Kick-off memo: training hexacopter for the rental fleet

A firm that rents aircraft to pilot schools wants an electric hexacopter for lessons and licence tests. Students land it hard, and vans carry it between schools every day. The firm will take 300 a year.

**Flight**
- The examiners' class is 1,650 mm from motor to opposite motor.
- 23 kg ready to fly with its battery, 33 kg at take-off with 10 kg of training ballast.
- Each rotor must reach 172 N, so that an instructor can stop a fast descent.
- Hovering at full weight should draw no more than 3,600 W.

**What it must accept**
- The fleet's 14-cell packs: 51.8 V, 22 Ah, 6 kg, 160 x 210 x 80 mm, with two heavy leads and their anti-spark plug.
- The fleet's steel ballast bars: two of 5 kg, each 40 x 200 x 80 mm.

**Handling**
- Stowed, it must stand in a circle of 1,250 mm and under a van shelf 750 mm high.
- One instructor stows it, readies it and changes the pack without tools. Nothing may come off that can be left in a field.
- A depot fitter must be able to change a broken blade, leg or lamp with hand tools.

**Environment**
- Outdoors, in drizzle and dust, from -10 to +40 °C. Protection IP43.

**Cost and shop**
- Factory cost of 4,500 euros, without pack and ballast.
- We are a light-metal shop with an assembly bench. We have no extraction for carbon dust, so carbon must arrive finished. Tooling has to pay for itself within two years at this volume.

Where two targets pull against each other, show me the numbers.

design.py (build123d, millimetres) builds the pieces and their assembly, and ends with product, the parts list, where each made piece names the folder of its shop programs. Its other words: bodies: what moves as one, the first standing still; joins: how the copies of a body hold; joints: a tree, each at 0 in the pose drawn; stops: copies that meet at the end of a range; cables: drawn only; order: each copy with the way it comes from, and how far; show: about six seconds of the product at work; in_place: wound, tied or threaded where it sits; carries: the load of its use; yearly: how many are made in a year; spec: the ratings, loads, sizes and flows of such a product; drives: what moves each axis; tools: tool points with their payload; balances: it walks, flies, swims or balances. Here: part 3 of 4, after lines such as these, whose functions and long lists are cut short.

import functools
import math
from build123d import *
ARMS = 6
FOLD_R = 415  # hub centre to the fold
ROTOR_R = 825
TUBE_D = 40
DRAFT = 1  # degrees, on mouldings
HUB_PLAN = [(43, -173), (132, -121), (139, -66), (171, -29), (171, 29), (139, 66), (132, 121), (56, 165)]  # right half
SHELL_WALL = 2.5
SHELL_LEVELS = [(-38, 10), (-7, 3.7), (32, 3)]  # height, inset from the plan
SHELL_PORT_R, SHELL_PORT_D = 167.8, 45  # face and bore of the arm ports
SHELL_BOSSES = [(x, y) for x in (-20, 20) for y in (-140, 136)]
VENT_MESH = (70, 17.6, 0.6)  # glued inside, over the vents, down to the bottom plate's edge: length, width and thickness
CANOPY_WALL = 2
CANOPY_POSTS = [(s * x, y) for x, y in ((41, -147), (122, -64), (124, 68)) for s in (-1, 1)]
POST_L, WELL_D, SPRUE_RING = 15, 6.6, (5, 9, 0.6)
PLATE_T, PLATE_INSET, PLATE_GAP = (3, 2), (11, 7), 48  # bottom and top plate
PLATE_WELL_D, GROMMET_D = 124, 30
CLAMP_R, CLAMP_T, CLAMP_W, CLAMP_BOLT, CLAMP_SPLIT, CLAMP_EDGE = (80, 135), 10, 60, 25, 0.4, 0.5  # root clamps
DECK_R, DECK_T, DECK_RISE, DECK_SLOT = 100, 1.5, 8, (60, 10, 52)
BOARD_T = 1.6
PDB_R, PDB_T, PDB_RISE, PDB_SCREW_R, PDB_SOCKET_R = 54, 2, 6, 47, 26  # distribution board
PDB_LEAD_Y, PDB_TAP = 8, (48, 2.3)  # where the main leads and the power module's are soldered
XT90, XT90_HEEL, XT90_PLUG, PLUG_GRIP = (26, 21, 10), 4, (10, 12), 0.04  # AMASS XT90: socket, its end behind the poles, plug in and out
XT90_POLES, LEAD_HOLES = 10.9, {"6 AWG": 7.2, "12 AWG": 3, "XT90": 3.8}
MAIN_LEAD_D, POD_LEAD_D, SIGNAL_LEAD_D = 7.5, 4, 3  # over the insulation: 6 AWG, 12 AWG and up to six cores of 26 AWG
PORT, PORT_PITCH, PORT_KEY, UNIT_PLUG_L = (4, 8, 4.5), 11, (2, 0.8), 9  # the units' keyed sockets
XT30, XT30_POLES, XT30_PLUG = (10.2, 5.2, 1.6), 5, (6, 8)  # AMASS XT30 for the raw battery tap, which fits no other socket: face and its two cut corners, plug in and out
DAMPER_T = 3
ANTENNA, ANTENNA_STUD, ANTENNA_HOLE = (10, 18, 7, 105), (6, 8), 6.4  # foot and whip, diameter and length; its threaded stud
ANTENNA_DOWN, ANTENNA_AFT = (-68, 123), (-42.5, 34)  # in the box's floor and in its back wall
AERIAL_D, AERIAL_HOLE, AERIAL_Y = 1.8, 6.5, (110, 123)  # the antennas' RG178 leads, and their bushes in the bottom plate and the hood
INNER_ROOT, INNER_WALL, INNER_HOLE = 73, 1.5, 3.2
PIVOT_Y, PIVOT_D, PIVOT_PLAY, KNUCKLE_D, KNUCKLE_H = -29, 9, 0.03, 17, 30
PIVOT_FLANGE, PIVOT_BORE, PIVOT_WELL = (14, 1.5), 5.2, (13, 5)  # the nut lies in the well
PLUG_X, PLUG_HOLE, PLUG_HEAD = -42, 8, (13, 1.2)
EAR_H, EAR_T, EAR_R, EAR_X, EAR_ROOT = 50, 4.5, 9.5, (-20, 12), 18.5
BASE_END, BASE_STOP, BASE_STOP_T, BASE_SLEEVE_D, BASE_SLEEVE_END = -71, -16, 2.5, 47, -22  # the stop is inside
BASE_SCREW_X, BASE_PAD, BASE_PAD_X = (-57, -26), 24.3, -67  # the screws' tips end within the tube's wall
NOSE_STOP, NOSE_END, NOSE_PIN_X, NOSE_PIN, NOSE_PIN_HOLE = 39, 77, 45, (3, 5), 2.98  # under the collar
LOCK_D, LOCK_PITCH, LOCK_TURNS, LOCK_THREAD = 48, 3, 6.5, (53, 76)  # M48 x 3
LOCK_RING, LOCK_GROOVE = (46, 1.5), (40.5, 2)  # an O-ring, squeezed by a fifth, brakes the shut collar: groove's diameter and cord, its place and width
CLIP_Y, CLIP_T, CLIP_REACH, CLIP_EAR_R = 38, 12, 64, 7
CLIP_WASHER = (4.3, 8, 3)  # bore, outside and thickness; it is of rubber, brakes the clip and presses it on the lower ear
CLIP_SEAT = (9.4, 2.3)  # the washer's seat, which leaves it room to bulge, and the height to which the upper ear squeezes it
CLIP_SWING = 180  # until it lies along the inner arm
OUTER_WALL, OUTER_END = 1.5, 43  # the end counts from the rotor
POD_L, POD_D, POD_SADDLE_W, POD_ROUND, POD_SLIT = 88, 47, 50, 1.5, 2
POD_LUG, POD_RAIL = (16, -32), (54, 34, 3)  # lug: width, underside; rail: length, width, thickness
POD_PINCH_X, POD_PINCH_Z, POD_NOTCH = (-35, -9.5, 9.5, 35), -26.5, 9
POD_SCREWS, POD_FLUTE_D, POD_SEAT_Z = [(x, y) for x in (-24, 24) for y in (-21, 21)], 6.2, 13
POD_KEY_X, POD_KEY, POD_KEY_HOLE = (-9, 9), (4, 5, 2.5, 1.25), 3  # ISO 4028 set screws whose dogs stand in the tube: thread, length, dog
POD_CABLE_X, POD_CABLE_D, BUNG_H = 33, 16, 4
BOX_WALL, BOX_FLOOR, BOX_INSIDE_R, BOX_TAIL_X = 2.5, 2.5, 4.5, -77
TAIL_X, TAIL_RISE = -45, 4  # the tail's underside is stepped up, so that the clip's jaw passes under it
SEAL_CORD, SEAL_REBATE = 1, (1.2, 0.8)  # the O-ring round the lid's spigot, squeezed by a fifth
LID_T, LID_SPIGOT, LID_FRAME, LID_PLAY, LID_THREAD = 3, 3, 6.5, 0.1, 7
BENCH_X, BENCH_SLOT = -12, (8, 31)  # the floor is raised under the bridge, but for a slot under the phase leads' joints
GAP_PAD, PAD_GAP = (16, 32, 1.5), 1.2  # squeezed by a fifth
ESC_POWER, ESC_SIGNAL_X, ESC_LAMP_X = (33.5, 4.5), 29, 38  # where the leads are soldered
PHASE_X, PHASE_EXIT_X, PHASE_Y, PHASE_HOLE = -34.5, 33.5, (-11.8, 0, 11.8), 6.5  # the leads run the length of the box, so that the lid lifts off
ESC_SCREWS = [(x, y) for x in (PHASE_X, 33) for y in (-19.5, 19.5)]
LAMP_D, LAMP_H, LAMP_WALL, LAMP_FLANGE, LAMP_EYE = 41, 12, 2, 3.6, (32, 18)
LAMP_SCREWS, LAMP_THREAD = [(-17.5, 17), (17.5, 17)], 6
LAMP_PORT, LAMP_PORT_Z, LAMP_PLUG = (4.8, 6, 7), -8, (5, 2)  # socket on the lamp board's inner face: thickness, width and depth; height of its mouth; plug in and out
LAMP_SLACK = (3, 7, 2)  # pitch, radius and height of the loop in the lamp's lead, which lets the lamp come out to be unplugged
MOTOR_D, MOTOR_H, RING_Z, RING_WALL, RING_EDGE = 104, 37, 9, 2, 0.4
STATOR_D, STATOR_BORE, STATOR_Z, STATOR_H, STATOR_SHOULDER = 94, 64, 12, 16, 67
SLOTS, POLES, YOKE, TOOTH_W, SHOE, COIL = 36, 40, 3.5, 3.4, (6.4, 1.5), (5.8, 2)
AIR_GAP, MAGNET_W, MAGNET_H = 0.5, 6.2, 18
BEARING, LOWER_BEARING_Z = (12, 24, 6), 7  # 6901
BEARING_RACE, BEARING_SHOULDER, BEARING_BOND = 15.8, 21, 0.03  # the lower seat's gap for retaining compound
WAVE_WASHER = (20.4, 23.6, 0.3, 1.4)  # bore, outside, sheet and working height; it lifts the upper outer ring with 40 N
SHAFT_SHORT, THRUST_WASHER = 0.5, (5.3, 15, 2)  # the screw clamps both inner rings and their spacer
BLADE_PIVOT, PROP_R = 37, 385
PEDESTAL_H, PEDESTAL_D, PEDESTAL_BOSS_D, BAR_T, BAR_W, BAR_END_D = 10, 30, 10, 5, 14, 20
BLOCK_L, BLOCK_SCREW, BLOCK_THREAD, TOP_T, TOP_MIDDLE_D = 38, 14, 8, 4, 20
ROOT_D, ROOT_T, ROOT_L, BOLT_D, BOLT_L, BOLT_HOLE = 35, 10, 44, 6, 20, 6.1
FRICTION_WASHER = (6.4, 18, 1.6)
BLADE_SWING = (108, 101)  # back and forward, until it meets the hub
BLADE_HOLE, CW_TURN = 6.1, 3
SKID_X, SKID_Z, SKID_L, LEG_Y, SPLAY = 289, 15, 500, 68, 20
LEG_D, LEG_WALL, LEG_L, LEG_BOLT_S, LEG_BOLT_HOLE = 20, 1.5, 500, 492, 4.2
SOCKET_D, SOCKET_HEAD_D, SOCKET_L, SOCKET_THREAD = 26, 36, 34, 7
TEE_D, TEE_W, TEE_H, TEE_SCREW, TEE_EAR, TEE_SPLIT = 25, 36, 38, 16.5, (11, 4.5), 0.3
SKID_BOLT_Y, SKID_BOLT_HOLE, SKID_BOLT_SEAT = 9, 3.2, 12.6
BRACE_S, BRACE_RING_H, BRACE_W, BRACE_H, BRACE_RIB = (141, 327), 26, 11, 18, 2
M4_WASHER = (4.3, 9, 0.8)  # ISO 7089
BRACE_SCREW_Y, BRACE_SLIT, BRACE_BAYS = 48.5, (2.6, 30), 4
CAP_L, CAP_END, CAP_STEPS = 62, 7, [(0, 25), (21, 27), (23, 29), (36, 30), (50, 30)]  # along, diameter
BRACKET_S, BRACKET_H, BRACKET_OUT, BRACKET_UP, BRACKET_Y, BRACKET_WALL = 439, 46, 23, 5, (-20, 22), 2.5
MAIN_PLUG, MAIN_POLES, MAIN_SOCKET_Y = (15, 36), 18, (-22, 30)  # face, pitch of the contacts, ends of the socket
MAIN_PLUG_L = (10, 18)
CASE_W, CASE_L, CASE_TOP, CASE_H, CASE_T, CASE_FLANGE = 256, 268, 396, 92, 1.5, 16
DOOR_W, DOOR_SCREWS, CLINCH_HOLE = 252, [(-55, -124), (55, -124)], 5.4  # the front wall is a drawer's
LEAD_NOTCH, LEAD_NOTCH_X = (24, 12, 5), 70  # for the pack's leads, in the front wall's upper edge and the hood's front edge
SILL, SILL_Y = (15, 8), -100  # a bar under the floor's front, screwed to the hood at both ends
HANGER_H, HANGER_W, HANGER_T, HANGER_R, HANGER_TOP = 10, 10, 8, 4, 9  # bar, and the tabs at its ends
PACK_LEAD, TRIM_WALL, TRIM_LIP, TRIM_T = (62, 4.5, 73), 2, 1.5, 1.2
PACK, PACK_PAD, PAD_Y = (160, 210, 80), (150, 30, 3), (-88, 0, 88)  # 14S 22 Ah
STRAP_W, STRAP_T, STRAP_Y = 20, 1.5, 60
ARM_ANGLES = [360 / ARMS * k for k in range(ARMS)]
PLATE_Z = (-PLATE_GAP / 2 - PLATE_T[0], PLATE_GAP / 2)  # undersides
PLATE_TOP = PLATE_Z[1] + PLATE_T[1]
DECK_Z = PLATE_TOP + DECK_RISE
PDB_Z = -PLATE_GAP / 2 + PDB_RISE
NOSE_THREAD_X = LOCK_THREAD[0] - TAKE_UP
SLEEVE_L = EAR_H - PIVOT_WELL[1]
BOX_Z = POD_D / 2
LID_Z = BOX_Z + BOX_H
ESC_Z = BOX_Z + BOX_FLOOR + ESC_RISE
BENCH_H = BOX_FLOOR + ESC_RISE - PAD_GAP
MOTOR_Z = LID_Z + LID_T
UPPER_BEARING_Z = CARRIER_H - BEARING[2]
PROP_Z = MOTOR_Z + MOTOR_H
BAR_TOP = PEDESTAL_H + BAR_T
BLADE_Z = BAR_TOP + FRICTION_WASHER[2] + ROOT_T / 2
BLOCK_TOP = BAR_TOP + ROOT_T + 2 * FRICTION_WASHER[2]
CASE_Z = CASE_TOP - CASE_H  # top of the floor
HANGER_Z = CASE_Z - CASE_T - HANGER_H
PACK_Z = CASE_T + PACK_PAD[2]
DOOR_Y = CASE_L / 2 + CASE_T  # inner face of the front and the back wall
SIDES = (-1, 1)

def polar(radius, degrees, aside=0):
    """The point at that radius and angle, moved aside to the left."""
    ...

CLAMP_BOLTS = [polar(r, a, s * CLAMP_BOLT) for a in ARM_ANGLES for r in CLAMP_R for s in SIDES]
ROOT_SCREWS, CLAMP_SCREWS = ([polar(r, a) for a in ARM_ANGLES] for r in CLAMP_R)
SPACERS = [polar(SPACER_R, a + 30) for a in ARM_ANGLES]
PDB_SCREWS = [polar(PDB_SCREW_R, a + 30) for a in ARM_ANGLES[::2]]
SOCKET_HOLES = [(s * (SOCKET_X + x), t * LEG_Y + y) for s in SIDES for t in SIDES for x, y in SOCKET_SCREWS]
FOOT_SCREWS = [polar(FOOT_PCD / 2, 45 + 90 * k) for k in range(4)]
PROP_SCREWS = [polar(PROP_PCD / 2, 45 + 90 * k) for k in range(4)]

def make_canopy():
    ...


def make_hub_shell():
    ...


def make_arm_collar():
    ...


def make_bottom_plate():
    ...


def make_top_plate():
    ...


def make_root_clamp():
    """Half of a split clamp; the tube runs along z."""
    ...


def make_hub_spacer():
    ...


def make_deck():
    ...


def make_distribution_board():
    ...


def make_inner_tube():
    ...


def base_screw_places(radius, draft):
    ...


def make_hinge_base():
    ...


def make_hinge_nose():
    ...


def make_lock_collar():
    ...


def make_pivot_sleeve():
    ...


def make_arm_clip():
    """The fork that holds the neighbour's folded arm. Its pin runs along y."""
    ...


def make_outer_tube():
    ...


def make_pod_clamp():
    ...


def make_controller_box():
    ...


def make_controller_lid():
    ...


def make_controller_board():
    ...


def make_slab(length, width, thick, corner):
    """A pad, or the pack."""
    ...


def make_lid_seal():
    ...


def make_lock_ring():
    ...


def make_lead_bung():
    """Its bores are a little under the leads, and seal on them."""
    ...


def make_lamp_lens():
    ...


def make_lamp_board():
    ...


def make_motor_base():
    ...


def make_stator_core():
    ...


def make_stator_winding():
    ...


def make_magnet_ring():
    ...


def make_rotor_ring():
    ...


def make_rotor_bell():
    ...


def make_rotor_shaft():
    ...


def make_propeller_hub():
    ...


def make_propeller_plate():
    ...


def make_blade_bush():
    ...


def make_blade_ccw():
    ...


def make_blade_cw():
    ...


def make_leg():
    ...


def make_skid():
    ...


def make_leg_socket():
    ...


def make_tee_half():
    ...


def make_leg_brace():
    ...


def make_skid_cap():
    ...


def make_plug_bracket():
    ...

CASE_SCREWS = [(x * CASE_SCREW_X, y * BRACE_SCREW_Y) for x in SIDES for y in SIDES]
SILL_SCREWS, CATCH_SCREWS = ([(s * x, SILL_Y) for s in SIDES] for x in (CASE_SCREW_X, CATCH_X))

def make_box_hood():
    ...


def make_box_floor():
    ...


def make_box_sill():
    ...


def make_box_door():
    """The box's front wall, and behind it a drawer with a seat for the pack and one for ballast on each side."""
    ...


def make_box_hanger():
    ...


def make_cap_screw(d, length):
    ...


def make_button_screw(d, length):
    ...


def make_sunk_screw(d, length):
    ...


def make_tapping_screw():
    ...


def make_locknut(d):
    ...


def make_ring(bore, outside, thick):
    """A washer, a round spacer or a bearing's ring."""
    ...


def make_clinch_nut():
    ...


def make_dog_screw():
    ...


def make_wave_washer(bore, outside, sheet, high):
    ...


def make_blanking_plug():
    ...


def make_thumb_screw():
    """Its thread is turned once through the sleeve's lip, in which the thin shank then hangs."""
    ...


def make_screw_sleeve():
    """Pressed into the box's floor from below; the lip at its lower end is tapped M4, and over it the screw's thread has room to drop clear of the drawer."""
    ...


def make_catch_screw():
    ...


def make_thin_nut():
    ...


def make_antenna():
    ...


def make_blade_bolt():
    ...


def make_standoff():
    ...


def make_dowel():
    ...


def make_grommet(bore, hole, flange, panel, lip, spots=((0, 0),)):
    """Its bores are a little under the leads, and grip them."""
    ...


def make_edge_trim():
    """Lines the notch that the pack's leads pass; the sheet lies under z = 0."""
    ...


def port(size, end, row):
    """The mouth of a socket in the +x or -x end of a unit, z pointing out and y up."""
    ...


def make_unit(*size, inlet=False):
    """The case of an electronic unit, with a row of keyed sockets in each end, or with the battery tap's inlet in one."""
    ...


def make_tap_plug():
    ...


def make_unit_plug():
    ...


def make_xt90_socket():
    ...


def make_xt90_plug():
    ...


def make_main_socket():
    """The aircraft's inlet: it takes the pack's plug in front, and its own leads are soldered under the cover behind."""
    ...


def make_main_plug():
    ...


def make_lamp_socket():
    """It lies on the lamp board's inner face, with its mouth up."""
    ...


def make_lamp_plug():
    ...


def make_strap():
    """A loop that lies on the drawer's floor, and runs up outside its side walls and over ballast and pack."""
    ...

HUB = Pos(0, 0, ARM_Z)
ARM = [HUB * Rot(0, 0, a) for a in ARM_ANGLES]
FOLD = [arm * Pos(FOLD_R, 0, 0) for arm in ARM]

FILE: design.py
POD = [arm * Pos(ROTOR_R, 0, 0) for arm in ARM]
MOTOR = [pod * Pos(0, 0, MOTOR_Z) for pod in POD]
PROP = [pod * Pos(0, 0, PROP_Z) * Rot(0, 0, 0 if k % 2 else CW_TURN) for k, pod in enumerate(POD)]
BLADE = [prop * Rot(0, 0, 90 * s) * Pos(BLADE_PIVOT, 0, 0) for prop in PROP for s in SIDES]
GEAR = [Rot(0, 0, a) * Pos(SKID_X, 0, SKID_Z) * Rot(0, -SPLAY, 0) for a in (0, 180)]
LEG = [gear * Pos(0, s * LEG_Y, 0) for gear in GEAR for s in SIDES]
SKID_ENDS = [[Pos(s * SKID_X, end * (SKID_L / 2 - CAP_L + CAP_END), SKID_Z) * Rot(-90 * end, 0, 0) for s in (1, -1)] for end in SIDES]
SKID_BOLTS = [Pos(0, SKID_BOLT_Y, 0) * leg for leg in LEG]
BRACKET = LEG[0] * Pos(0, 0, BRACKET_S)
CASE = Pos(0, 0, CASE_Z)
ALONG = Location(Plane.YZ)  # z along the arm, y up
FLIP = Rot(180, 0, 0)
TO_X, TO_MINUS_X, TO_Y, TO_MINUS_Y = Rot(0, 90, 0), Rot(0, -90, 0), Rot(-90, 0, 0), Rot(90, 0, 0)
PINCH_HEADS = [gear * Pos(BRACE_W / 2, y * BRACE_SCREW_Y, s) * TO_X for s in BRACE_S for gear in GEAR for y in SIDES]
PINCH_NUTS = [gear * Pos(-BRACE_W / 2 - t, y * BRACE_SCREW_Y, s) * TO_MINUS_X for s, t in zip(BRACE_S, (0, HANGER_T)) for gear in GEAR for y in SIDES]
INLET = BRACKET * Pos(BRACKET_OUT, MAIN_SOCKET_Y[0], BRACKET_UP) * TO_MINUS_Y
POD_MOUTH = [arm * Pos(PDB_SOCKET_R - XT90_HEEL + XT90[0], 0, PDB_Z + PDB_T + XT90[2] / 2) for arm in ARM]
LAMP_MOUTH = [pod * Pos(POD_L / 2 - LAMP_PORT[0] / 2, 0, LAMP_PORT_Z) for pod in POD]
VENT_SEAT = HUB * Plane(  # on the nose's sloping inner wall, from just under its crease
    (0, HUB_PLAN[0][1] + SHELL_LEVELS[1][1] + SHELL_WALL, SHELL_LEVELS[1][0]), x_dir=(1, 0, 0),
    z_dir=(0, SHELL_LEVELS[1][0] - SHELL_LEVELS[0][0], SHELL_LEVELS[0][1] - SHELL_LEVELS[1][1])).location * Pos(0, VENT_MESH[1] / 2 + 0.2, 0)
DECK = HUB * Pos(0, 0, DECK_Z + DECK_T)
UNITS = {  # place; length, width, height, corner and sockets in each end
    "Flight controller": (DECK * Pos(0, 0, DAMPER_T), (72, 48, 22, 3, 3)),
    "Power module": (DECK * Pos(-18, 56), (52, 34, 14, 3, 1)),
    "Radio receiver": (DECK * Pos(34, 56) * Rot(0, 0, 90), (38, 24, 12, 2, 1)),
    "Signal hub": (DECK * Pos(0, -56), (44, 46, 14, 3, 4)),
    "Satellite receiver": (HUB * Pos(0, -128, PLATE_TOP), (50, 50, 15, 19, 1)),  # in the nose, as far from the main leads as the canopy allows
}
USED_PORTS = [  # use, unit, end, row
    ("supply out", "Power module", 1, 0), ("supply in", "Flight controller", 1, 2),
    ("radio out", "Radio receiver", -1, 0), ("radio in", "Flight controller", 1, 1), ("satellite out", "Satellite receiver", -1, 0), ("satellite in", "Flight controller", -1, 0),
    ("bus out", "Flight controller", 1, 0), ("bus in", "Signal hub", 1, 3),
    *[(f"pod {k + 1}", "Signal hub", end, row) for k, (end, row) in enumerate(((1, 1), (1, 2), (-1, 2), (-1, 1), (-1, 0), (1, 0)))],
]
PORTS = {use: UNITS[unit][0] * port(UNITS[unit][1], end, row) for use, unit, end, row in USED_PORTS}
TAP_PORT = UNITS["Power module"][0] * port(UNITS["Power module"][1], -1, 0)
ANTENNAS = [CASE * Pos(*ANTENNA_DOWN, -CASE_T) * FLIP, CASE * Pos(ANTENNA_AFT[0], DOOR_Y + CASE_T, ANTENNA_AFT[1]) * TO_Y]  # at right angles, under and behind the box
COIL_SLACK = (3, 70, 11, 140)  # turns, pitch, radius and start of the leads' coil in each inner tube

if __name__ == "__main__":
    piece = functools.cache(lambda make, *sizes: make(*sizes))
    cap, button, nut, ring, slab = (functools.partial(piece, make) for make in (make_cap_screw, make_button_screw, make_locknut, make_ring, make_slab))
    unit = lambda name, **more: UNITS[name][0] * make_unit(*UNITS[name][1], **more)
    assembly = Compound(children=[
        HUB * Pos(0, 0, PLATE_Z[0]) * piece(make_bottom_plate),  # Bottom plate-1
        HUB * Pos(0, 0, PLATE_Z[1]) * piece(make_top_plate),  # Top plate-1
        HUB * piece(make_hub_shell),  # Hub shell-1
        VENT_SEAT * slab(*VENT_MESH, 1),  # Vent mesh-1
        HUB * piece(make_canopy),  # Canopy-1
        *[arm * Pos(SHELL_PORT_R, 0, 0) * ALONG * piece(make_arm_collar) for arm in ARM],  # Arm collar
        *[HUB * Pos(x, y, -PLATE_GAP / 2) * piece(make_tapping_screw) for x, y in SHELL_BOSSES],  # Shell screw
        *[arm * Pos(r, 0, 0) * half * ALONG * piece(make_root_clamp) for half in (FLIP, Pos()) for arm in ARM for r in CLAMP_R],  # Root clamp
        *[HUB * Pos(x, y, PLATE_TOP) * cap(4, 60) for x, y in CLAMP_BOLTS],  # Root bolt
        *[HUB * Pos(x, y, PLATE_Z[0]) * FLIP * nut(4) for x, y in CLAMP_BOLTS],  # Root nut
        *[HUB * Pos(x, y, z) * up * button(3, 8) for z, up in ((PLATE_Z[0], FLIP), (PLATE_TOP, Pos())) for x, y in ROOT_SCREWS],  # Root screw
        *[HUB * Pos(x, y, PLATE_Z[0]) * FLIP * button(3, 6) for x, y in CLAMP_SCREWS],  # Lower clamp screw
        *[HUB * Pos(x, y, PLATE_TOP) * button(3, 5) for x, y in CLAMP_SCREWS],  # Upper clamp screw
        *[HUB * Pos(x, y, -PLATE_GAP / 2) * piece(make_hub_spacer) for x, y in SPACERS],  # Hub spacer
        *[HUB * Pos(x, y, PLATE_Z[0]) * FLIP * button(3, 8) for x, y in SPACERS],  # Spacer screw
        *[HUB * Pos(x, y, PLATE_TOP) * ring(3, 6, POST_L) for x, y in CANOPY_POSTS],  # Canopy post
        *[HUB * Pos(x, y, PLATE_Z[1]) * FLIP * button(3, 8) for x, y in CANOPY_POSTS],  # Post screw
        *[HUB * Pos(x, y, PLATE_TOP + POST_L + CANOPY_WALL) * button(3, 8) for x, y in CANOPY_POSTS],  # Canopy screw
        HUB * Pos(0, 0, -PLATE_GAP / 2) * make_grommet(MAIN_LEAD_D - 0.2, GROMMET_D, GROMMET_D + 6, PLATE_T[0], 2, [(0, s * PDB_LEAD_Y) for s in SIDES]),  # Grommet-1
        HUB * Pos(0, 0, PDB_Z) * piece(make_distribution_board),  # Distribution board-1
        *[HUB * Pos(x, y, -PLATE_GAP / 2) * ring(3.2, 6, PDB_RISE) for x, y in PDB_SCREWS],  # Board spacer
        *[HUB * Pos(x, y, PDB_Z + PDB_T) * button(3, 16) for x, y in PDB_SCREWS],  # Board screw
        *[HUB * Pos(x, y, PLATE_Z[0]) * FLIP * nut(3) for x, y in PDB_SCREWS],  # Board nut
        *[mouth * piece(make_xt90_socket) for mouth in POD_MOUTH],  # Pod socket
        *[mouth * piece(make_xt90_plug) for mouth in POD_MOUTH],  # Pod plug
        *[HUB * Pos(x, y, PLATE_TOP) * piece(make_standoff) for x, y in SPACERS],  # Deck standoff
        HUB * Pos(0, 0, DECK_Z) * piece(make_deck),  # Deck-1
        *[DECK * Pos(x, y, 0) * button(3, 6) for x, y in SPACERS],  # Deck screw
        DECK * slab(*UNITS["Flight controller"][1][:2], DAMPER_T, 3),  # Damping pad-1
        unit("Flight controller"),  # Flight controller-1
        unit("Power module", inlet=True),  # Power module-1
        unit("Radio receiver"),  # Radio receiver-1
        unit("Satellite receiver"),  # Satellite receiver-1
        unit("Signal hub"),  # Signal hub-1
        *[mouth * piece(make_unit_plug) for mouth in PORTS.values()],  # Unit plug
        TAP_PORT * make_tap_plug(),  # Tap plug-1
        *[wall * piece(make_antenna) for wall in ANTENNAS],  # Radio antenna
        *[wall * Pos(0, 0, -CASE_T) * FLIP * piece(make_thin_nut) for wall in ANTENNAS],  # Antenna nut
        HUB * Pos(0, AERIAL_Y[0], -PLATE_GAP / 2) * make_grommet(2 * AERIAL_D, AERIAL_HOLE, 9, PLATE_T[0], 1.5),  # Plate grommet-1
        CASE * Pos(0, AERIAL_Y[1], CASE_H) * make_grommet(2 * AERIAL_D, AERIAL_HOLE, 9, CASE_T, 1.5),  # Hood grommet-1
        *[arm * Pos(INNER_ROOT, 0, 0) * piece(make_inner_tube) for arm in ARM],  # Inner tube
        *[fold * piece(make_hinge_base) for fold in FOLD],  # Hinge base
        *[fold * place * button(3, 6) for fold in FOLD for place in base_screw_places(BASE_PAD + 0.02, 0.6 * DRAFT)],  # Base screw
        *[fold * piece(make_hinge_nose) for fold in FOLD],  # Hinge nose
        *[fold * Pos(LOCK_GROOVE[0], 0, 0) * ALONG * piece(make_lock_ring) for fold in FOLD],  # Lock ring
        *[fold * ALONG * piece(make_lock_collar) for fold in FOLD],  # Lock collar
        *[fold * Pos(0, PIVOT_Y, EAR_H / 2) * piece(make_pivot_sleeve) for fold in FOLD],  # Pivot sleeve
        *[fold * Pos(0, PIVOT_Y, EAR_H / 2 + PIVOT_FLANGE[1]) * cap(5, 55) for fold in FOLD],  # Pivot bolt
        *[fold * Pos(0, PIVOT_Y, EAR_H / 2 - SLEEVE_L) * FLIP * ring(5.3, 10, 1) for fold in FOLD],  # Pivot washer
        *[fold * Pos(0, PIVOT_Y, EAR_H / 2 - SLEEVE_L - 1) * FLIP * nut(5) for fold in FOLD],  # Pivot nut
        *[fold * Pos(0, CLIP_Y, 0) * TO_MINUS_Y * piece(make_arm_clip) for fold in FOLD],  # Arm clip
        *[fold * Pos(0, CLIP_Y, EAR_H / 2 - EAR_T - CLIP_SEAT[1]) * ring(*CLIP_WASHER) for fold in FOLD],  # Clip washer
        *[fold * Pos(0, CLIP_Y, EAR_H / 2) * piece(make_sunk_screw, 4, 50) for fold in FOLD],  # Clip bolt
        *[fold * side * Pos(PLUG_X, 0, BASE_PAD + 0.3) * piece(make_blanking_plug) for fold in FOLD for side in (Pos(), FLIP)],  # Blanking plug
        *[fold * Pos(NOSE_STOP, 0, 0) * piece(make_outer_tube) for fold in FOLD],  # Outer tube
        *[fold * side * Pos(NOSE_PIN_X, 0, TUBE_D / 2 - OUTER_WALL) * piece(make_dowel) for fold in FOLD for side in (Pos(), FLIP)],  # Tube pin
        *[pod * piece(make_pod_clamp) for pod in POD],  # Pod clamp
        *[pod * Pos(x, -POD_LUG[0] / 2, POD_PINCH_Z) * TO_MINUS_Y * cap(4, 16) for pod in POD for x in POD_PINCH_X],  # Pinch screw
        *[pod * Pos(x, 0, 0) * side * Pos(0, 0, TUBE_D / 2) * piece(make_dog_screw) for pod in POD for side in (TO_MINUS_Y, TO_Y) for x in POD_KEY_X],  # Key screw
        *[pod * Pos(0, 0, BOX_Z) * piece(make_controller_box) for pod in POD],  # Controller box
        *[pod * Pos(0, 0, LID_Z) * piece(make_controller_lid) for pod in POD],  # Controller lid
        *[pod * Pos(0, 0, LID_Z - SEAL_REBATE[1] / 2) * piece(make_lid_seal) for pod in POD],  # Lid seal

        *[pod * Pos(POD_CABLE_X, 0, BOX_Z) * piece(make_lead_bung) for pod in POD],  # Lead bung
        *[motor * Pos(PHASE_EXIT_X, y, 0) * piece(make_grommet, POD_LEAD_D - 0.1, PHASE_HOLE, 9, LID_T, 1.5) for motor in MOTOR for y in PHASE_Y],  # Phase grommet
        *[pod * Pos(x, y, POD_SEAT_Z) * FLIP * cap(3, 30) for pod in POD for x, y in POD_SCREWS],  # Pod screw
        *[pod * Pos(BOX_TAIL_X, 0, BOX_Z + TAIL_RISE) * FLIP * button(3, 16) for pod in POD],  # Tail screw
        *[pod * Pos(PHASE_X + s * (BENCH_SLOT[0] + GAP_PAD[0]) / 2, 0, BOX_Z + BENCH_H) * slab(*GAP_PAD, 1) for pod in POD for s in SIDES],  # Thermal pad
        *[pod * Pos(0, 0, ESC_Z) * piece(make_controller_board) for pod in POD],  # Controller board
        *[pod * Pos(x, y, ESC_Z + BOARD_T) * cap(2.5, 5) for pod in POD for x, y in ESC_SCREWS],  # Controller screw
        *[pod * Pos(POD_L / 2, 0, 0) * ALONG * piece(make_lamp_board) for pod in POD],  # Lamp board
        *[pod * Pos(POD_L / 2, 0, 0) * ALONG * piece(make_lamp_lens) for pod in POD],  # Lamp lens
        *[mouth * piece(make_lamp_socket) for mouth in LAMP_MOUTH],  # Lamp socket
        *[mouth * piece(make_lamp_plug) for mouth in LAMP_MOUTH],  # Lamp plug
        *[pod * Pos(POD_L / 2 + LAMP_FLANGE, y, z) * TO_X * cap(3, 8) for pod in POD for y, z in LAMP_SCREWS],  # Lamp screw
        *[motor * piece(make_motor_base) for motor in MOTOR],  # Motor base
        *[motor * Pos(x, y, -LID_T) * FLIP * button(4, 10) for motor in MOTOR for x, y in FOOT_SCREWS],  # Motor screw
        *[motor * Pos(0, 0, STATOR_Z) * make_stator_core() for motor in MOTOR],  # Stator core
        *[motor * Pos(0, 0, STATOR_Z) * piece(make_stator_winding) for motor in MOTOR],  # Stator winding
        *[motor * Pos(0, 0, z) * ring(BEARING_RACE + 0.2, *BEARING[1:]) for motor in MOTOR for z in (LOWER_BEARING_Z, UPPER_BEARING_Z)],  # Bearing outer ring
        *[motor * Pos(0, 0, z) * ring(BEARING[0], BEARING_RACE, BEARING[2]) for motor in MOTOR for z in (LOWER_BEARING_Z, UPPER_BEARING_Z)],  # Bearing inner ring
        *[motor * Pos(0, 0, LOWER_BEARING_Z + BEARING[2]) * ring(BEARING[0] + 0.1, 15, UPPER_BEARING_Z - LOWER_BEARING_Z - BEARING[2]) for motor in MOTOR],  # Bearing spacer
        *[motor * Pos(0, 0, UPPER_BEARING_Z - WAVE_WASHER[3]) * piece(make_wave_washer, *WAVE_WASHER) for motor in MOTOR],  # Wave washer
        *[motor * Pos(0, 0, LOWER_BEARING_Z + SHAFT_SHORT) * piece(make_rotor_shaft) for motor in MOTOR],  # Rotor shaft
        *[motor * Pos(0, 0, LOWER_BEARING_Z) * FLIP * ring(*THRUST_WASHER) for motor in MOTOR],  # Thrust washer
        *[motor * Pos(0, 0, LOWER_BEARING_Z - THRUST_WASHER[2]) * FLIP * button(5, 10) for motor in MOTOR],  # Thrust screw
        *[prop * piece(make_rotor_bell) for prop in PROP],  # Rotor bell
        *[motor * Pos(0, 0, RING_Z) * piece(make_rotor_ring) for motor in MOTOR],  # Rotor ring
        *[motor * Pos(0, 0, STATOR_Z + (STATOR_H - MAGNET_H) / 2) * piece(make_magnet_ring) for motor in MOTOR],  # Magnet ring
        *[prop * piece(make_propeller_hub) for prop in PROP],  # Propeller hub
        *[prop * Pos(x, y, BAR_TOP) * cap(3, 20) for prop in PROP for x, y in PROP_SCREWS],  # Propeller screw
        *[prop * Pos(0, 0, BLOCK_TOP) * piece(make_propeller_plate) for prop in PROP],  # Propeller plate
        *[prop * Pos(0, s * BLOCK_SCREW, BLOCK_TOP + TOP_T) * button(3, 10) for prop in PROP for s in SIDES],  # Plate screw
        *[blade * Pos(0, 0, BLADE_Z) * piece(make_blade_cw) for k, blade in enumerate(BLADE) if k // 2 % 2 == 0],  # Blade CW
        *[blade * Pos(0, 0, BLADE_Z) * piece(make_blade_ccw) for k, blade in enumerate(BLADE) if k // 2 % 2 == 1],  # Blade CCW
        *[blade * Pos(0, 0, BLADE_Z) * piece(make_blade_bush) for blade in BLADE],  # Blade bush
        *[blade * Pos(0, 0, z) * ring(*FRICTION_WASHER) for blade in BLADE for z in (BAR_TOP, BLADE_Z + ROOT_T / 2)],  # Friction washer
        *[blade * Pos(0, 0, BLOCK_TOP + TOP_T - BOLT_L) * piece(make_blade_bolt) for blade in BLADE],  # Blade bolt
        *[blade * Pos(0, 0, PEDESTAL_H) * FLIP * nut(5) for blade in BLADE],  # Blade nut
        *[leg * Pos(0, 0, LEG_D / 2 + LEG_L) * piece(make_leg_socket) for leg in LEG],  # Leg socket
        *[HUB * Pos(x, y, -PLATE_GAP / 2) * button(4, 8) for x, y in SOCKET_HOLES],  # Socket screw
        *[leg * Pos(0, 0, LEG_D / 2) * piece(make_leg) for leg in LEG],  # Leg
        *[leg * Pos(0, -SOCKET_D / 2, LEG_BOLT_S) * TO_MINUS_Y * button(4, 35) for leg in LEG],  # Leg bolt
        *[leg * Pos(0, SOCKET_D / 2, LEG_BOLT_S) * TO_Y * nut(4) for leg in LEG],  # Leg nut
        *[gear * Pos(0, 0, s) * piece(make_leg_brace) for s in BRACE_S for gear in GEAR],  # Leg brace
        *[head * ring(*M4_WASHER) for head in PINCH_HEADS],  # Head washer
        *[head * Pos(0, 0, M4_WASHER[2]) * button(4, 20) for head in PINCH_HEADS[:4]],  # Brace screw
        *[head * Pos(0, 0, M4_WASHER[2]) * button(4, 30) for head in PINCH_HEADS[4:]],  # Hanger screw
        *[seat * ring(*M4_WASHER) for seat in PINCH_NUTS],  # Nut washer
        *[seat * Pos(0, 0, M4_WASHER[2]) * nut(4) for seat in PINCH_NUTS],  # Brace nut
        *[gear * along * piece(make_skid) for gear, along in zip(GEAR, (TO_Y, TO_MINUS_Y))],  # Skid
        *[leg * Rot(0, 0, a) * ALONG * piece(make_tee_half) for leg in LEG for a in (0, 180)],  # Tee half
        *[leg * Pos(TEE_EAR[1], s * TEE_SCREW, TEE_SCREW) * TO_X * button(3, 14) for leg in LEG for s in SIDES],  # Tee screw
        *[leg * Pos(-TEE_EAR[1], s * TEE_SCREW, TEE_SCREW) * TO_MINUS_X * nut(3) for leg in LEG for s in SIDES],  # Tee nut
        *[spot * Pos(SKID_BOLT_SEAT, 0, 0) * TO_X * button(3, 30) for spot in SKID_BOLTS],  # Skid bolt
        *[spot * Pos(-SKID_BOLT_SEAT, 0, 0) * TO_MINUS_X * nut(3) for spot in SKID_BOLTS],  # Skid nut
        *[end * piece(make_skid_cap) for end in SKID_ENDS[0]],  # Nose cap
        *[end * piece(make_skid_cap) for end in SKID_ENDS[1]],  # Tail cap
        BRACKET * piece(make_plug_bracket),  # Plug bracket-1
        BRACKET * Pos(-TEE_D / 2 - 5, -5, 0) * TO_MINUS_Y * button(3, 16),  # Bracket screw-1
        BRACKET * Pos(-TEE_D / 2 - 5, 5, 0) * TO_Y * nut(3),  # Bracket nut-1
        INLET * piece(make_main_socket),  # Main socket-1
        INLET * piece(make_main_plug),  # Main plug-1
        *[Pos(0, s * BRACE_SCREW_Y, HANGER_Z) * TO_MINUS_Y * piece(make_box_hanger) for s in SIDES],  # Box hanger
        CASE * piece(make_box_floor),  # Box floor-1
        CASE * piece(make_box_hood),  # Box hood-1
        CASE * piece(make_box_door),  # Box door-1
        *[CASE * Pos(x, y, CASE_T) * button(4, 20) for x, y in CASE_SCREWS],  # Box screw
        *[Pos(x, y, HANGER_Z) * FLIP * nut(4) for x, y in CASE_SCREWS],  # Box nut
        CASE * Pos(0, SILL_Y, -CASE_T) * piece(make_box_sill),  # Box sill-1
        *[CASE * Pos(x, y, CASE_T) * button(4, 10) for x, y in SILL_SCREWS],  # Sill screw
        *[CASE * Pos(x, y, 0) * piece(make_catch_screw) for x, y in CATCH_SCREWS],  # Catch screw
        *[CASE * Pos(x, y, CASE_T) * piece(make_clinch_nut) for x, y in DOOR_SCREWS],  # Door nut
        *[CASE * Pos(x, y, -CASE_T) * FLIP * piece(make_screw_sleeve) for x, y in DOOR_SCREWS],  # Screw sleeve
        *[CASE * Pos(x, y, -CASE_T) * FLIP * piece(make_thumb_screw) for x, y in DOOR_SCREWS],  # Door screw
        CASE * Plane.XZ.offset(DOOR_Y + CASE_T).location * piece(make_edge_trim),  # Edge trim-1
        CASE * Pos(0, CASE_H - CASE_L / 2, CASE_H - CASE_T) * FLIP * piece(make_edge_trim),  # Edge trim-2
        *[CASE * Pos(0, y, CASE_T) * slab(*PACK_PAD, 3) for y in PAD_Y],  # Foam pad
        CASE * Pos(0, 0, PACK_Z) * slab(*PACK, 6),  # Battery pack-1
        *[CASE * Pos(0, s * STRAP_Y, 0) * piece(make_strap) for s in SIDES],  # Battery strap
    ])


def at(place, x=0, y=0, z=0):
    """A point of that place, in the aircraft's frame."""
    return [round(v, 3) for v in (place * Pos(x, y, z)).position]


def way(place, x=0, y=0, z=0):
    """A direction of that place, in the aircraft's frame."""
    return [round(v, 5) for v in ((place * Pos(x, y, z)).position - place.position).normalized()]


def copies(name, count, k=0):
    """The k-th run of count copies."""
    return [f"{name}-{k * count + n + 1}" for n in range(count)]


def one(name, k):
    return f"{name}-{k + 1}"


def blades(k):
    """Three rotors of each hand, so that their torques cancel."""
    return copies("Blade CCW" if k % 2 else "Blade CW", 2, k // 2)


def put(names, direction, travel):
    return {"put": [names] if isinstance(names, str) else names, "from": direction, "travel": travel}


def group(name, first, *steps):
    return {"group": name, "steps": [{"put": [first]}, *steps]}


def made(name, material, finish, **more):
    return {name: {"folder": name.lower().replace(" ", "_"), "material": material, "finish": finish, **more}}


def bought(what, *names, **more):
    return {name: {"bought": what, **more} for name in names}


def thread(male, d, pitch, start, end):
    return {"male": male, "d": d, "pitch": pitch, "from": start, "to": end}


def cable(d, colour, *points):
    """Each point: body, place, position and heading in that place."""
    return {"d": d, "finish": f"{colour} rubber", "through": [[body, at(place, *spot), way(place, *heading)] for body, place, spot, heading in points]}


# A folded arm ends in its neighbour's clip, which swings out to meet it.
TO_CLIP = Vector(polar(FOLD_R, -360 / ARMS, CLIP_Y)) - Vector(FOLD_R, PIVOT_Y)
FOLD_ANGLE = round(-math.degrees(math.atan2(TO_CLIP.Y, TO_CLIP.X) + math.asin((CLIP_REACH + PIVOT_Y) / TO_CLIP.length)), 2)
CLIP_ANGLE = round(90 + 360 / ARMS - FOLD_ANGLE, 2)
FOLD_AHEAD = 80  # the neighbour is folded so far first, to let the pod pass
LOCK_OFF = 360 * (NOSE_END + 1 - LOCK_THREAD[0]) / LOCK_PITCH
ABOVE, BELOW = [0, 0, 1], [0, 0, -1]
ALLOY, SHEET, CASTING, NYLON, ACETAL = "aluminium 6061-T6", "aluminium 5052-H32", "aluminium A380", "PA6-GF30", "acetal (POM)"
BLACK, ANODISED, SILVER, STAINLESS = "#3c3d3f plastic", "#404143 anodised", "aluminium", {"finish": "stainless steel"}
STATOR = "outrunner motor kit 9416, 36 slots, 40 poles, 100 KV, 14S, 920 W"
EACH = range(ARMS)


def arm_bodies(k):
    singles = ("Hinge nose", "Lock ring", "Outer tube", "Pod clamp", "Controller box", "Controller lid", "Lid seal", "Lead bung", "Tail screw", "Controller board", "Lamp board", "Lamp lens", "Lamp socket", "Lamp plug", "Motor base", "Wave washer", "Stator core", "Stator winding")
    runs = (("Tube pin", 2), ("Thermal pad", 2), ("Key screw", 4), ("Pinch screw", 4), ("Pod screw", 4), ("Controller screw", 4), ("Lamp screw", 2), ("Motor screw", 4), ("Bearing outer ring", 2), ("Phase grommet", 3))
    spinning = ("Rotor bell", "Rotor shaft", "Bearing spacer", "Thrust washer", "Thrust screw", "Rotor ring", "Magnet ring", "Propeller hub", "Propeller plate")
    spinning_runs = (("Bearing inner ring", 2), ("Propeller screw", 4), ("Plate screw", 2), ("Friction washer", 4), ("Blade bolt", 2), ("Blade nut", 2))
    return {
        f"arm {k + 1}": [one(n, k) for n in singles] + [c for n, count in runs for c in copies(n, count, k)],
        f"lock {k + 1}": [one("Lock collar", k)],
        f"clip {k + 1}": [one("Arm clip", k), one("Clip washer", k)],
        f"rotor {k + 1}": [one(n, k) for n in spinning] + [c for n, count in spinning_runs for c in copies(n, count, k)],
        **{f"blade {k + 1}{side}": [blade, bush] for side, blade, bush in zip("ab", blades(k), copies("Blade bush", 2, k))},
    }


def stowed(k):
    """Blades laid along the arm, collar unscrewed and clip swung out."""
    return {f"blade {k + 1}a": -90, f"blade {k + 1}b": 90, f"lock {k + 1}": 360 * LOCK_TURNS, f"clip {k + 1}": CLIP_ANGLE}


def arm_joints(k):
    n, fold, ahead = k + 1, FOLD[k], (k - 1) % ARMS
    ready = stowed(k) | stowed(ahead) | {f"fold {ahead + 1}": FOLD_AHEAD}
    return [
        {"name": f"fold {n}", "type": "hinge", "on": "frame", "moves": f"arm {n}", "at": at(fold, 0, PIVOT_Y), "axis": BELOW, "range": [0, FOLD_ANGLE], "after": ready, "holds_by": [one("Lock collar", k), one("Hinge base", k)]},
        {"name": f"lock {n}", "type": "screw", "on": f"arm {n}", "moves": f"lock {n}", "at": at(fold), "axis": way(fold, 1), "pitch": LOCK_PITCH, "range": [0, LOCK_OFF], "comes_out": True, "holds_by": [one("Lock ring", k), one("Lock collar", k)]},
        {"name": f"clip {n}", "type": "hinge", "on": "frame", "moves": f"clip {n}", "at": at(fold, 0, CLIP_Y), "axis": ABOVE, "range": [0, CLIP_SWING], "holds_by": [one("Clip washer", k), one("Hinge base", k)]},
        {"name": f"rotor {n}", "type": "hinge", "on": f"arm {n}", "moves": f"rotor {n}", "at": at(PROP[k]), "axis": ABOVE if k % 2 else BELOW},
        *[{"name": f"blade {n}{side}", "type": "hinge", "on": f"rotor {n}", "moves": f"blade {n}{side}", "at": at(BLADE[2 * k + i], z=BLADE_Z), "axis": ABOVE,
           "range": [-BLADE_SWING[1 - k % 2], BLADE_SWING[k % 2]], "holds_by": [one("Friction washer", 4 * k + 2 * i), blades(k)[i]]} for i, side in enumerate("ab")],
    ]


def arm_joins(k):
    (lower, _), (_, upper) = (copies(f"Bearing {ring} ring", 2, k) for ring in ("outer", "inner"))
    pairs = [
        ("Arm collar", "Inner tube", "press"), ("Inner tube", "Hinge base", "glue"), ("Outer tube", "Hinge nose", "glue"), ("Pod clamp", "Outer tube", "clamp"),
        ("Pod plug", "Pod socket", "press"),  # plugged in by hand and held by its sprung contacts
        ("Stator core", "Motor base", "glue"), ("Rotor ring", "Rotor bell", "glue"), ("Magnet ring", "Rotor ring", "glue"),
        ("Rotor shaft", "Rotor bell", "press"),  # its head takes the thrust; the propeller's torque does not pass it
        ("Lead bung", "Controller box", "press"), ("Lamp board", "Lamp lens", "glue"),
        ("Lamp socket", "Lamp board", "solder"), ("Lamp plug", "Lamp socket", "press"),  # plugged in by hand
    ]
    return [
        *[[one(a, k), one(b, k), how] for a, b, how in pairs],
        *[[pin, one("Hinge nose", k), "press"] for pin in copies("Tube pin", 2, k)],  # they go in while the tube's epoxy is wet, and the lock collar covers them
        *[[plug, one("Hinge base", k), "press"] for plug in copies("Blanking plug", 2, k)],
        *[[pad, one("Controller box", k), "glue"] for pad in copies("Thermal pad", 2, k)],
        *[[blade, bush, "overmould"] for blade, bush in zip(blades(k), copies("Blade bush", 2, k))],
        [lower, one("Motor base", k), "glue"],  # with retaining compound
        [upper, one("Rotor shaft", k), "press"],
        *[[grommet, one("Controller lid", k), "snap"] for grommet in copies("Phase grommet", 3, k)],
        [one("Pod socket", k), "Distribution board-1", "solder"],
    ]


def arm_order(k):
    n, out, aside, my = k + 1, way(ARM[k], 1), way(ARM[k], 0, -1), lambda name: one(name, k)
    races = list(zip(copies("Bearing outer ring", 2, k), copies("Bearing inner ring", 2, k)))
    washers, pins, keys = copies("Friction washer", 4, k), copies("Tube pin", 2, k), copies("Key screw", 4, k)
    moulded = [f"blade {n}{side}" for side in "ab"]
    through_arm = [at(Rot(0, 0, ARM_ANGLES[k]), XT90_PLUG[0] + 1), [0, 0, -PDB_Z - PDB_T - XT90[2] / 2], at(Rot(0, 0, ARM_ANGLES[k]), ROTOR_R + OUTER_END)]
    return [
        group(f"hinge base {n}", my("Hinge base"), *[put(plug, side, 10) for plug, side in zip(copies("Blanking plug", 2, k), (ABOVE, BELOW))]), put(f"@hinge base {n}", out, 60),
        *[put(copies("Base screw", 2, 4 * k + i), way(ARM[k], 0, *polar(1, 90 + 90 * i)), 10) for i in range(4)],
        group(f"clip {n}", my("Arm clip"), put(my("Clip washer"), ABOVE, 10)), put(f"@clip {n}", way(ARM[k], 0, 1), 30), put(my("Clip bolt"), ABOVE, 60),
        group(f"outer arm {n}", my("Hinge nose"), put(my("Outer tube"), out, 55), put(pins[0], ABOVE, 10), put(pins[1], BELOW, 10),
              {"put": [my("Lock ring")], "in_place": "opened"}, put(my("Lock collar"), out, 430)),
        put(f"@outer arm {n}", out, 60), put(my("Pivot sleeve"), ABOVE, 55), put(my("Pivot bolt"), ABOVE, 65), put(my("Pivot washer"), BELOW, 12), put(my("Pivot nut"), BELOW, 12),
        group(f"bell {n}", my("Rotor bell"), put(my("Rotor shaft"), ABOVE, 35), put(my("Rotor ring"), BELOW, 10), put(my("Magnet ring"), BELOW, 25), put(list(races[1]), BELOW, 25)),
        group(f"lid {n}", my("Controller lid"), put(copies("Phase grommet", 3, k), ABOVE, 10)),
        group(f"motor {n}", my("Motor base"), put(list(races[0]), BELOW, 15), put(my("Bearing spacer"), ABOVE, 20), put(my("Wave washer"), ABOVE, 10), put([my("Stator core"), my("Stator winding")], ABOVE, 20), put(f"@bell {n}", ABOVE, 30),
              put(my("Thrust washer"), BELOW, 10), put(my("Thrust screw"), BELOW, 20), put(f"@lid {n}", BELOW, 10), put(copies("Motor screw", 4, k), BELOW, 15)),
        group(f"lamp {n}", my("Lamp lens"), put(my("Lamp board"), way(ARM[k], -1), 5), put(my("Lamp socket"), way(ARM[k], -1), 5), put(my("Lamp plug"), ABOVE, 10)),
        group(f"pod {n}", my("Controller box"), put(my("Lead bung"), ABOVE, 20), put(copies("Thermal pad", 2, k), ABOVE, 20), put(my("Controller board"), ABOVE, 20), put(copies("Controller screw", 4, k), ABOVE, 20), put(my("Lid seal"), ABOVE, 10), put(f"@motor {n}", ABOVE, 15),
              put(my("Tail screw"), BELOW, 25), put(my("Pod clamp"), BELOW, 10), put(copies("Pod screw", 4, k), BELOW, 80), put(f"@lamp {n}", out, 10), put(copies("Lamp screw", 2, k), out, 25)),
        {"put": [my("Pod plug")], "path": through_arm},  # the pod's leads go down the arm ahead of it, plugs first
        put(f"@pod {n}", out, 110), put(keys[:2], aside, 10), put(keys[2:], way(ARM[k], 0, 1), 10), put(copies("Pinch screw", 4, k), aside, 30),
        *[group(name, bush, put(blade, ABOVE, 15)) for name, bush, blade in zip(moulded, copies("Blade bush", 2, k), blades(k))],  # the bush stands in the mould, and the blade is moulded over it
        group(f"propeller {n}", my("Propeller hub"), put(washers[::2], ABOVE, 15), put([f"@{blade}" for blade in moulded], ABOVE, 15), put(washers[1::2], ABOVE, 10), put(my("Propeller plate"), ABOVE, 10),
              put(copies("Plate screw", 2, k), ABOVE, 15), put(copies("Blade bolt", 2, k), ABOVE, 30), put(copies("Blade nut", 2, k), BELOW, 15)),
    ]


def pinch_order(screw, k, brace):
    outward, inward = way(GEAR[k], 1), way(GEAR[k], -1)
    return [put(copies("Head washer", 2, brace), outward, 10), put(copies(screw, 2, k), outward, 35), put(copies("Nut washer", 2, brace), inward, 12), put(copies("Brace nut", 2, brace), inward, 12)]


def gear_order(k):
    gear = GEAR[k]
    down, outward, inward = way(gear, z=-1), way(gear, 1), way(gear, -1)
    return [
        put(copies("Leg", 2, k), down, 40), put(copies("Leg bolt", 2, k), way(gear, 0, -1), 40), put(copies("Leg nut", 2, k), way(gear, 0, 1), 12),
        *([put("@main socket", down, 470)] if k == 0 else []),
        put(one("Leg brace", 2 + k), down, 340), put(one("Leg brace", k), down, 150), *pinch_order("Brace screw", k, k),
        put(one("Skid", k), down, 20), put(copies("Tee half", 4, k)[::2], outward, 20), put(copies("Tee half", 4, k)[1::2], inward, 20),
        put(copies("Tee screw", 4, k), outward, 20), put(copies("Tee nut", 4, k), inward, 12), put(copies("Skid bolt", 2, k), outward, 35), put(copies("Skid nut", 2, k), inward, 12),
        put(one("Nose cap", k), [0, -1, 0], 60), put(one("Tail cap", k), [0, 1, 0], 60),
    ]


def in_hub(spot, heading):
    return "frame", HUB, spot, heading


def from_plug(use):
    return "frame", PORTS[use], (0, 0, UNIT_PLUG_L - PORT[0]), (0, 0, 1)


def to_plug(use):
    return "frame", PORTS[use], (0, 0, UNIT_PLUG_L - PORT[0]), (0, 0, -1)


def signal_start(k):
    """From the signal hub, in a loop over the deck, down through its slot and across the well to the arm."""
    _, _, end, row = USED_PORTS[k - ARMS]
    slot, y, top = end * DECK_SLOT[2], 20 * (row - 1), DECK_Z + DECK_T
    start = (HUB.inverse() * PORTS[f"pod {k + 1}"]).position.Y
    loop = [in_hub((slot - end * 5 * row, start + 14, top + 14 + 4 * row), (0, 1, 0.4)), in_hub((slot, y - 10, top + 16 + 4 * row), (0, 1, 0)), in_hub((slot, y + 3, top), (0, 0, -1))]
    across = [("frame", ARM[k], (52, 8 * end * (1 - row), 10), (1, end * (row - 1), -0.4))] * (row != 1)
    return [from_plug(f"pod {k + 1}"), *loop, *across, ("frame", ARM[k], (INNER_ROOT + 4, 0, 7), (1, 0, 0))]


def arm_cables(k):
    arm, pod, fold, outer = ARM[k], POD[k], FOLD[k], f"arm {k + 1}"
    out, up, down = (1, 0, 0), (0, 0, 1), (0, 0, -1)

    def run(y, z, x, side):
        """Through both tubes and up into the controller; a loose coil before the fold gives 85 mm of slack, where folding takes 58."""
        turns, pitch, radius, start = COIL_SLACK
        angles = [math.degrees(math.atan2(z, y)) + 90 * i for i in range(4 * turns + 1)]
        coil = [("frame", arm, (start + i * pitch / 4, *polar(radius, a)), (pitch, *polar(2 * math.pi * radius, a + 90))) for i, a in enumerate(angles)]
        return [("frame", arm, (start - 35, y, z), out), *coil, ("frame", fold, (BASE_STOP - 10, y, z), out),
                (outer, fold, (NOSE_PIN_X, y, z), out), (outer, pod, (-POD_L, y, z), out), (outer, pod, (x - 18, side, z), out), (outer, pod, (x, side, z + 18), up), (outer, pod, (x, side, ESC_Z), up)]

    slack, bend, high = LAMP_SLACK
    loop = [(outer, pod, (ESC_LAMP_X + slack * (a - 180) / 360, bend + polar(bend, a)[0], high + polar(bend, a)[1]), (slack, *polar(2 * math.pi * bend, a + 90))) for a in range(180, 541, 90)]
    board = ESC_Z + BOARD_T
    phase = [(PHASE_X, board, (1, 0, 1.5)), (PHASE_X + 13, board + 5, out), (PHASE_EXIT_X - 30, board + 4, out), (PHASE_EXIT_X - 8, board + 2.5, out), (PHASE_EXIT_X, LID_Z + 1, up),
             (PHASE_EXIT_X + 3, MOTOR_Z + STATOR_Z - COIL[1], (0.5, 0, 0.8))]
    return [
        *[cable(POD_LEAD_D, colour, ("frame", POD_MOUTH[k], (XT90_PLUG[1], s * XT90_POLES / 2, 0), out), *run(s * 4, -6, ESC_POWER[0], s * ESC_POWER[1])) for s, colour in zip(SIDES, ("red", "black"))],  # red on the pole marked +
        cable(SIGNAL_LEAD_D, "grey", *signal_start(k), *run(2, 2, ESC_SIGNAL_X, 0)),
        *[cable(POD_LEAD_D, "black", *[(outer, pod, (x, y, z), heading) for x, z, heading in phase]) for y in PHASE_Y],
        cable(1.5, "white", (outer, pod, (ESC_LAMP_X, 0, ESC_Z), down), (outer, pod, (ESC_LAMP_X, 0, 15), down), *loop, (outer, LAMP_MOUTH[k], (0, 0, LAMP_PLUG[1]), down)),
    ]


def supply_cables():
    deck, slot, (x, half, z), poles = DECK_Z + DECK_T, DECK_SLOT[2], PACK_LEAD, list(zip(SIDES, ("black", "red")))
    return [
        *[cable(MAIN_LEAD_D, colour, ("frame", CASE, (x - s * half, -PACK[1] / 2, PACK_Z + z), (0, -1, 0)), ("frame", CASE, (LEAD_NOTCH_X - s * half, -DOOR_Y, CASE_H - 6), (0.15, -1, 0.1)),
                ("frame", CASE, (118 - s * half, -172, 112 + 2 * s * half), (1, 0, 0.5)), ("frame", INLET, (0, s * MAIN_POLES / 2, MAIN_PLUG_L[1]), (0, 0, -1))) for s, colour in poles],
        *[cable(MAIN_LEAD_D, colour, ("frame", BRACKET, (BRACKET_OUT, MAIN_SOCKET_Y[1], BRACKET_UP + s * MAIN_POLES / 2), (0, 1, 0)), in_hub((132, -8 + 4 * s, -82 + 6 * s), (-0.9, 0.1, 0.45)),
                in_hub((28, s * PDB_LEAD_Y, -57), (-1, 0, 0)), in_hub((0, s * PDB_LEAD_Y, PLATE_Z[0] - 2), (0, 0, 1)), in_hub((0, s * PDB_LEAD_Y, PDB_Z), (0, 0, 1))) for s, colour in poles],
        *[cable(2, colour, in_hub((-s * PDB_TAP[1], PDB_TAP[0], PDB_Z + PDB_T), (0, 0, 1)), in_hub((-30, 36 + 2 * s, 14), (-1, -0.4, 0.3)), in_hub((-slot + 2 * s, 27, deck), (0, 0, 1)),
                in_hub((-66 + 2 * s, 44, deck + 14), (0, 1, -0.2)), ("frame", TAP_PORT, (s * XT30_POLES / 2, 0, XT30_PLUG[1]), (0, 0, -1))) for s, colour in poles],
    ]


def data_cables():
    """Each carries its unit's 5 V, ground and data cores in one jacket; the antennas' leads are coaxial."""
    deck, slot, radio = DECK_Z + DECK_T, DECK_SLOT[2], UNITS["Radio receiver"]
    lead = lambda name, *points: cable(SIGNAL_LEAD_D, "grey", from_plug(f"{name} out"), *[in_hub((x, y, deck + z), heading) for x, y, z, heading in points], to_plug(f"{name} in"))

    def aerial(k, *points):
        """Up the back of the box, through both bushes and the top plate's well to the receiver."""
        side = SIDES[k] * AERIAL_D / 2
        return cable(AERIAL_D, "black", ("frame", ANTENNAS[k], (0, 0, -ANTENNA_STUD[1]), (0, 0, -1)), *[("frame", CASE, *point) for point in points], ("frame", CASE, (side, AERIAL_Y[1], CASE_H - 4), (0, 0, 1)),
                     in_hub((side, AERIAL_Y[0], PLATE_Z[0]), (0, 0, 1)), in_hub((8 + side, 98, 0), (0, -1, 0.2)), in_hub((14 + side, 60, 12), (0.3, -1, 0.1)), in_hub((32, 36 + side, 14), (1, -0.6, 0.2)),
                     in_hub((slot + 3 * SIDES[k], 27, deck), (0, 0, 1)), in_hub((slot + 4, 50, deck + 12), (0, 1, 0)), in_hub((46, 86, deck + 8), (-1, 0, 0)), ("frame", radio[0], (radio[1][0] / 2, 7 * SIDES[k], 6), (-1, 0, 0)))

    return [
        lead("supply", (23, 53, 17, (0.4, -0.5, 1)), (40, 36, 27, (1, -0.8, 0)), (56, 20, 19, (0, -1, -0.5))),
        lead("radio", (44, 22, 6, (1, 0, 0)), (58, 11, 10, (0, -1, 0.3))),
        lead("satellite", (-46, -104, 3, (-0.3, 1, 0.5)), (-66, -45, 10, (0, 1, 0))),
        lead("bus", (54, -25, 11, (0, -1, -0.2))),
        aerial(0, ((ANTENNA_DOWN[0] + 16, ANTENNA_DOWN[1] - 8, 52), (1, 0, 0.7))),
        aerial(1, ((ANTENNA_AFT[0] + 16, AERIAL_Y[1] - 2, ANTENNA_AFT[1] + 6), (1, 0, 0.5))),
    ]


product = {
    "name": "Educational hexacopter",
    "yearly": 300,
    "balances": True,
    "pieces": {
        **made("Bottom plate", SHEET, ANODISED), **made("Top plate", SHEET, ANODISED), **made("Deck", SHEET, ANODISED),
        **made("Hub shell", NYLON, BLACK), **made("Canopy", "ASA", "#e8303a plastic"), **made("Arm collar", "rubber EPDM", "black rubber"),
        **made("Root clamp", ALLOY, ANODISED),
        **made("Hub spacer", ALLOY, "#a01820 anodised"),
        **made("Distribution board", "FR4", "green plastic"), **made("Controller board", "FR4", "green plastic"), **made("Lamp board", "FR4", "white plastic"),
        **made("Inner tube", ALLOY, "#4c4d4f anodised"),
        **made("Hinge base", CASTING, "#3c3d3f paint"),
        **made("Hinge nose", CASTING, "#3c3d3f paint", threads=[thread(True, LOCK_D, LOCK_PITCH, [NOSE_END, 0, 0], [NOSE_THREAD_X, 0, 0])]),
        **made("Lock collar", CASTING, "#3c3d3f paint", threads=[thread(False, LOCK_D, LOCK_PITCH, [0, 0, LOCK_THREAD[0]], [0, 0, LOCK_THREAD[1]])]),  # the cones' alloy, so that warmth leaves its grip; cone and thread are greased
        **made("Pivot sleeve", "brass C360", "brass"), **made("Arm clip", ACETAL, BLACK),
        **made("Pod clamp", "aluminium 6063-T6", SILVER), **made("Controller box", ALLOY, SILVER), **made("Controller lid", ALLOY, SILVER), **made("Lamp lens", "PC", "clear"),
        **made("Motor base", ALLOY, SILVER), **made("Rotor bell", ALLOY, SILVER), **made("Rotor ring", "mild steel S235", "#4a4b4d paint"), **made("Rotor shaft", "stainless steel 303", "stainless steel"),
        **made("Propeller hub", ALLOY, SILVER), **made("Propeller plate", ALLOY, SILVER),
        **made("Blade CW", NYLON, "#55565a plastic"), **made("Blade CCW", NYLON, "#55565a plastic"),
        **made("Blade bush", ALLOY, "#55565a anodised"),
        **made("Leg socket", ALLOY, ANODISED), **made("Leg", ALLOY, ANODISED), **made("Skid", ALLOY, ANODISED), **made("Leg brace", NYLON, BLACK), **made("Tee half", NYLON, BLACK),
        **made("Nose cap", "rubber EPDM", "#d8343a rubber", folder="skid_cap"), **made("Tail cap", "rubber EPDM", "#3c3d3f rubber", folder="skid_cap"), **made("Plug bracket", "PA12", BLACK),
        **made("Box hood", SHEET, ANODISED), **made("Box floor", SHEET, ANODISED), **made("Box door", SHEET, ANODISED), **made("Box hanger", ALLOY, ANODISED), **made("Box sill", ALLOY, ANODISED),
        **bought("roll-wrapped carbon fibre tube 40 x 37 x 414, ends chamfered, cross-drilled and notched in one jig", "Outer tube", material="carbon fibre", finish="#6a6b6e plastic", grams=115),
        **bought(STATOR, "Stator core", material="electrical steel", finish="steel", grams=280),
        **bought(STATOR, "Stator winding", material="copper", finish="copper", grams=135),
        **bought("ring of 40 neodymium magnets N42SH in a cage, for the 9416 motor", "Magnet ring", material="neodymium", finish="nickel", grams=76),
        **bought("BEARING 6901", "Bearing outer ring", "Bearing inner ring"),
        **bought("wave spring washer for bearing 6901, 23.6 x 20.4 x 0.3, free height 2.6, 40 N", "Wave washer", material="spring steel", finish="bright steel", grams=0.3, flexible=True),

        **bought("rubber washer M4, 4.3 x 8 x 3, EPDM 70 Shore A", "Clip washer", material="rubber EPDM", finish="black rubber", grams=0.13),
        **bought("bearing spacer sleeve 12.1 x 15 x 9, ends ground", "Bearing spacer", material="stainless steel 303", grams=4.4, **STAINLESS),
        **bought("self-adhesive silicone thermal gap pad 16 x 32 x 1.5, 5 W/mK", "Thermal pad", material="silicone", finish="grey rubber", grams=2.4),
        **bought("O-ring 45 x 1.5, NBR", "Lock ring", material="rubber NBR", finish="black rubber", grams=0.3),
        **bought("O-ring 105 x 1, EPDM", "Lid seal", material="rubber EPDM", finish="black rubber", grams=0.3),
        **bought("rubber multi-hole sealing insert for a 16 mm hole, bores 2 x 4, 3 and 1.5", "Lead bung", material="rubber EPDM", finish="black rubber", grams=0.9),
        **bought("flight controller with gyros, accelerometers and barometer, 5 V 5 W, sealed case IP65", "Flight controller", material="aluminium", finish="dark grey paint", grams=87),
        **bought("power module 14S to 5 V 3 A with XT30 inlet, voltage monitor output and fuse, sealed case IP65", "Power module", material="aluminium", finish="black paint", grams=40),
        **bought("radio and telemetry receiver 2.4 GHz, S.BUS and serial port, two antenna sockets, 5 V, sealed case IP65", "Radio receiver", material="ABS", finish="black plastic", grams=18),
        **bought("satellite receiver with compass, CAN port, 5 V, sealed case IP65", "Satellite receiver", material="ABS", finish="black plastic", grams=36),
        **bought("CAN and throttle signal hub, 8 ports, with bus terminator, 5 V, sealed case IP65", "Signal hub", material="ABS", finish="black plastic", grams=35),
        **bought("keyed latching cable plug, 6 poles, 1.25 mm pitch", "Unit plug", material="PA6", finish="white plastic", grams=0.4),
        **bought("XT30 cable plug, 500 V, 15 A", "Tap plug", material="PA6", finish="yellow plastic", grams=1),
        **bought("sleeve dipole whip antenna 2.4 GHz, 105 long, M6 panel stud, with RG178 lead and plug", "Radio antenna", material="TPU", finish="black plastic", grams=9,
                 threads=[thread(True, ANTENNA_STUD[0], 1, [0, 0, 0], [0, 0, -ANTENNA_STUD[1]])]),
        **bought("rubber grommet for a 6.5 mm hole, 6.5 x 3.6, 3 mm panel", "Plate grommet", material="rubber", finish="black rubber", grams=0.3, flexible=True),
        **bought("rubber grommet for a 6.5 mm hole, 6.5 x 3.6, 1.5 mm panel", "Hood grommet", material="rubber", finish="black rubber", grams=0.2, flexible=True),
        **bought("self-adhesive vibration damping foam pad 72 x 48 x 3", "Damping pad", material="foam", finish="black rubber", grams=3),
        **bought("XT90PW board socket, 45 A, 90 A peak", "Pod socket", material="PA6", finish="yellow plastic", grams=9),
        **bought("XT90 cable plug, 45 A, 90 A peak", "Pod plug", material="PA6", finish="yellow plastic", grams=8),
        **bought("two-pole board socket, side entry, 2 mm pitch, 2 A", "Lamp socket", material="PA6", finish="white plastic", grams=0.3),
        **bought("two-pole cable plug, 2 mm pitch, 2 A", "Lamp plug", material="PA6", finish="white plastic", grams=0.2),
        **bought("woven stainless steel mesh 70 x 17.6, 0.8 mm openings, 0.3 mm wire", "Vent mesh", material="stainless steel 304", grams=1.3, **STAINLESS),
        **bought("anti-spark battery inlet with two 10 mm contacts and lead cover, 180 A, 400 A for 3 s", "Main socket", material="PA6", finish="#f0c020 plastic", grams=38),
        **bought("anti-spark battery plug with two shrouded 10 mm contacts, 180 A, 400 A for 3 s", "Main plug", material="PA6", finish="#f0c020 plastic", grams=32),
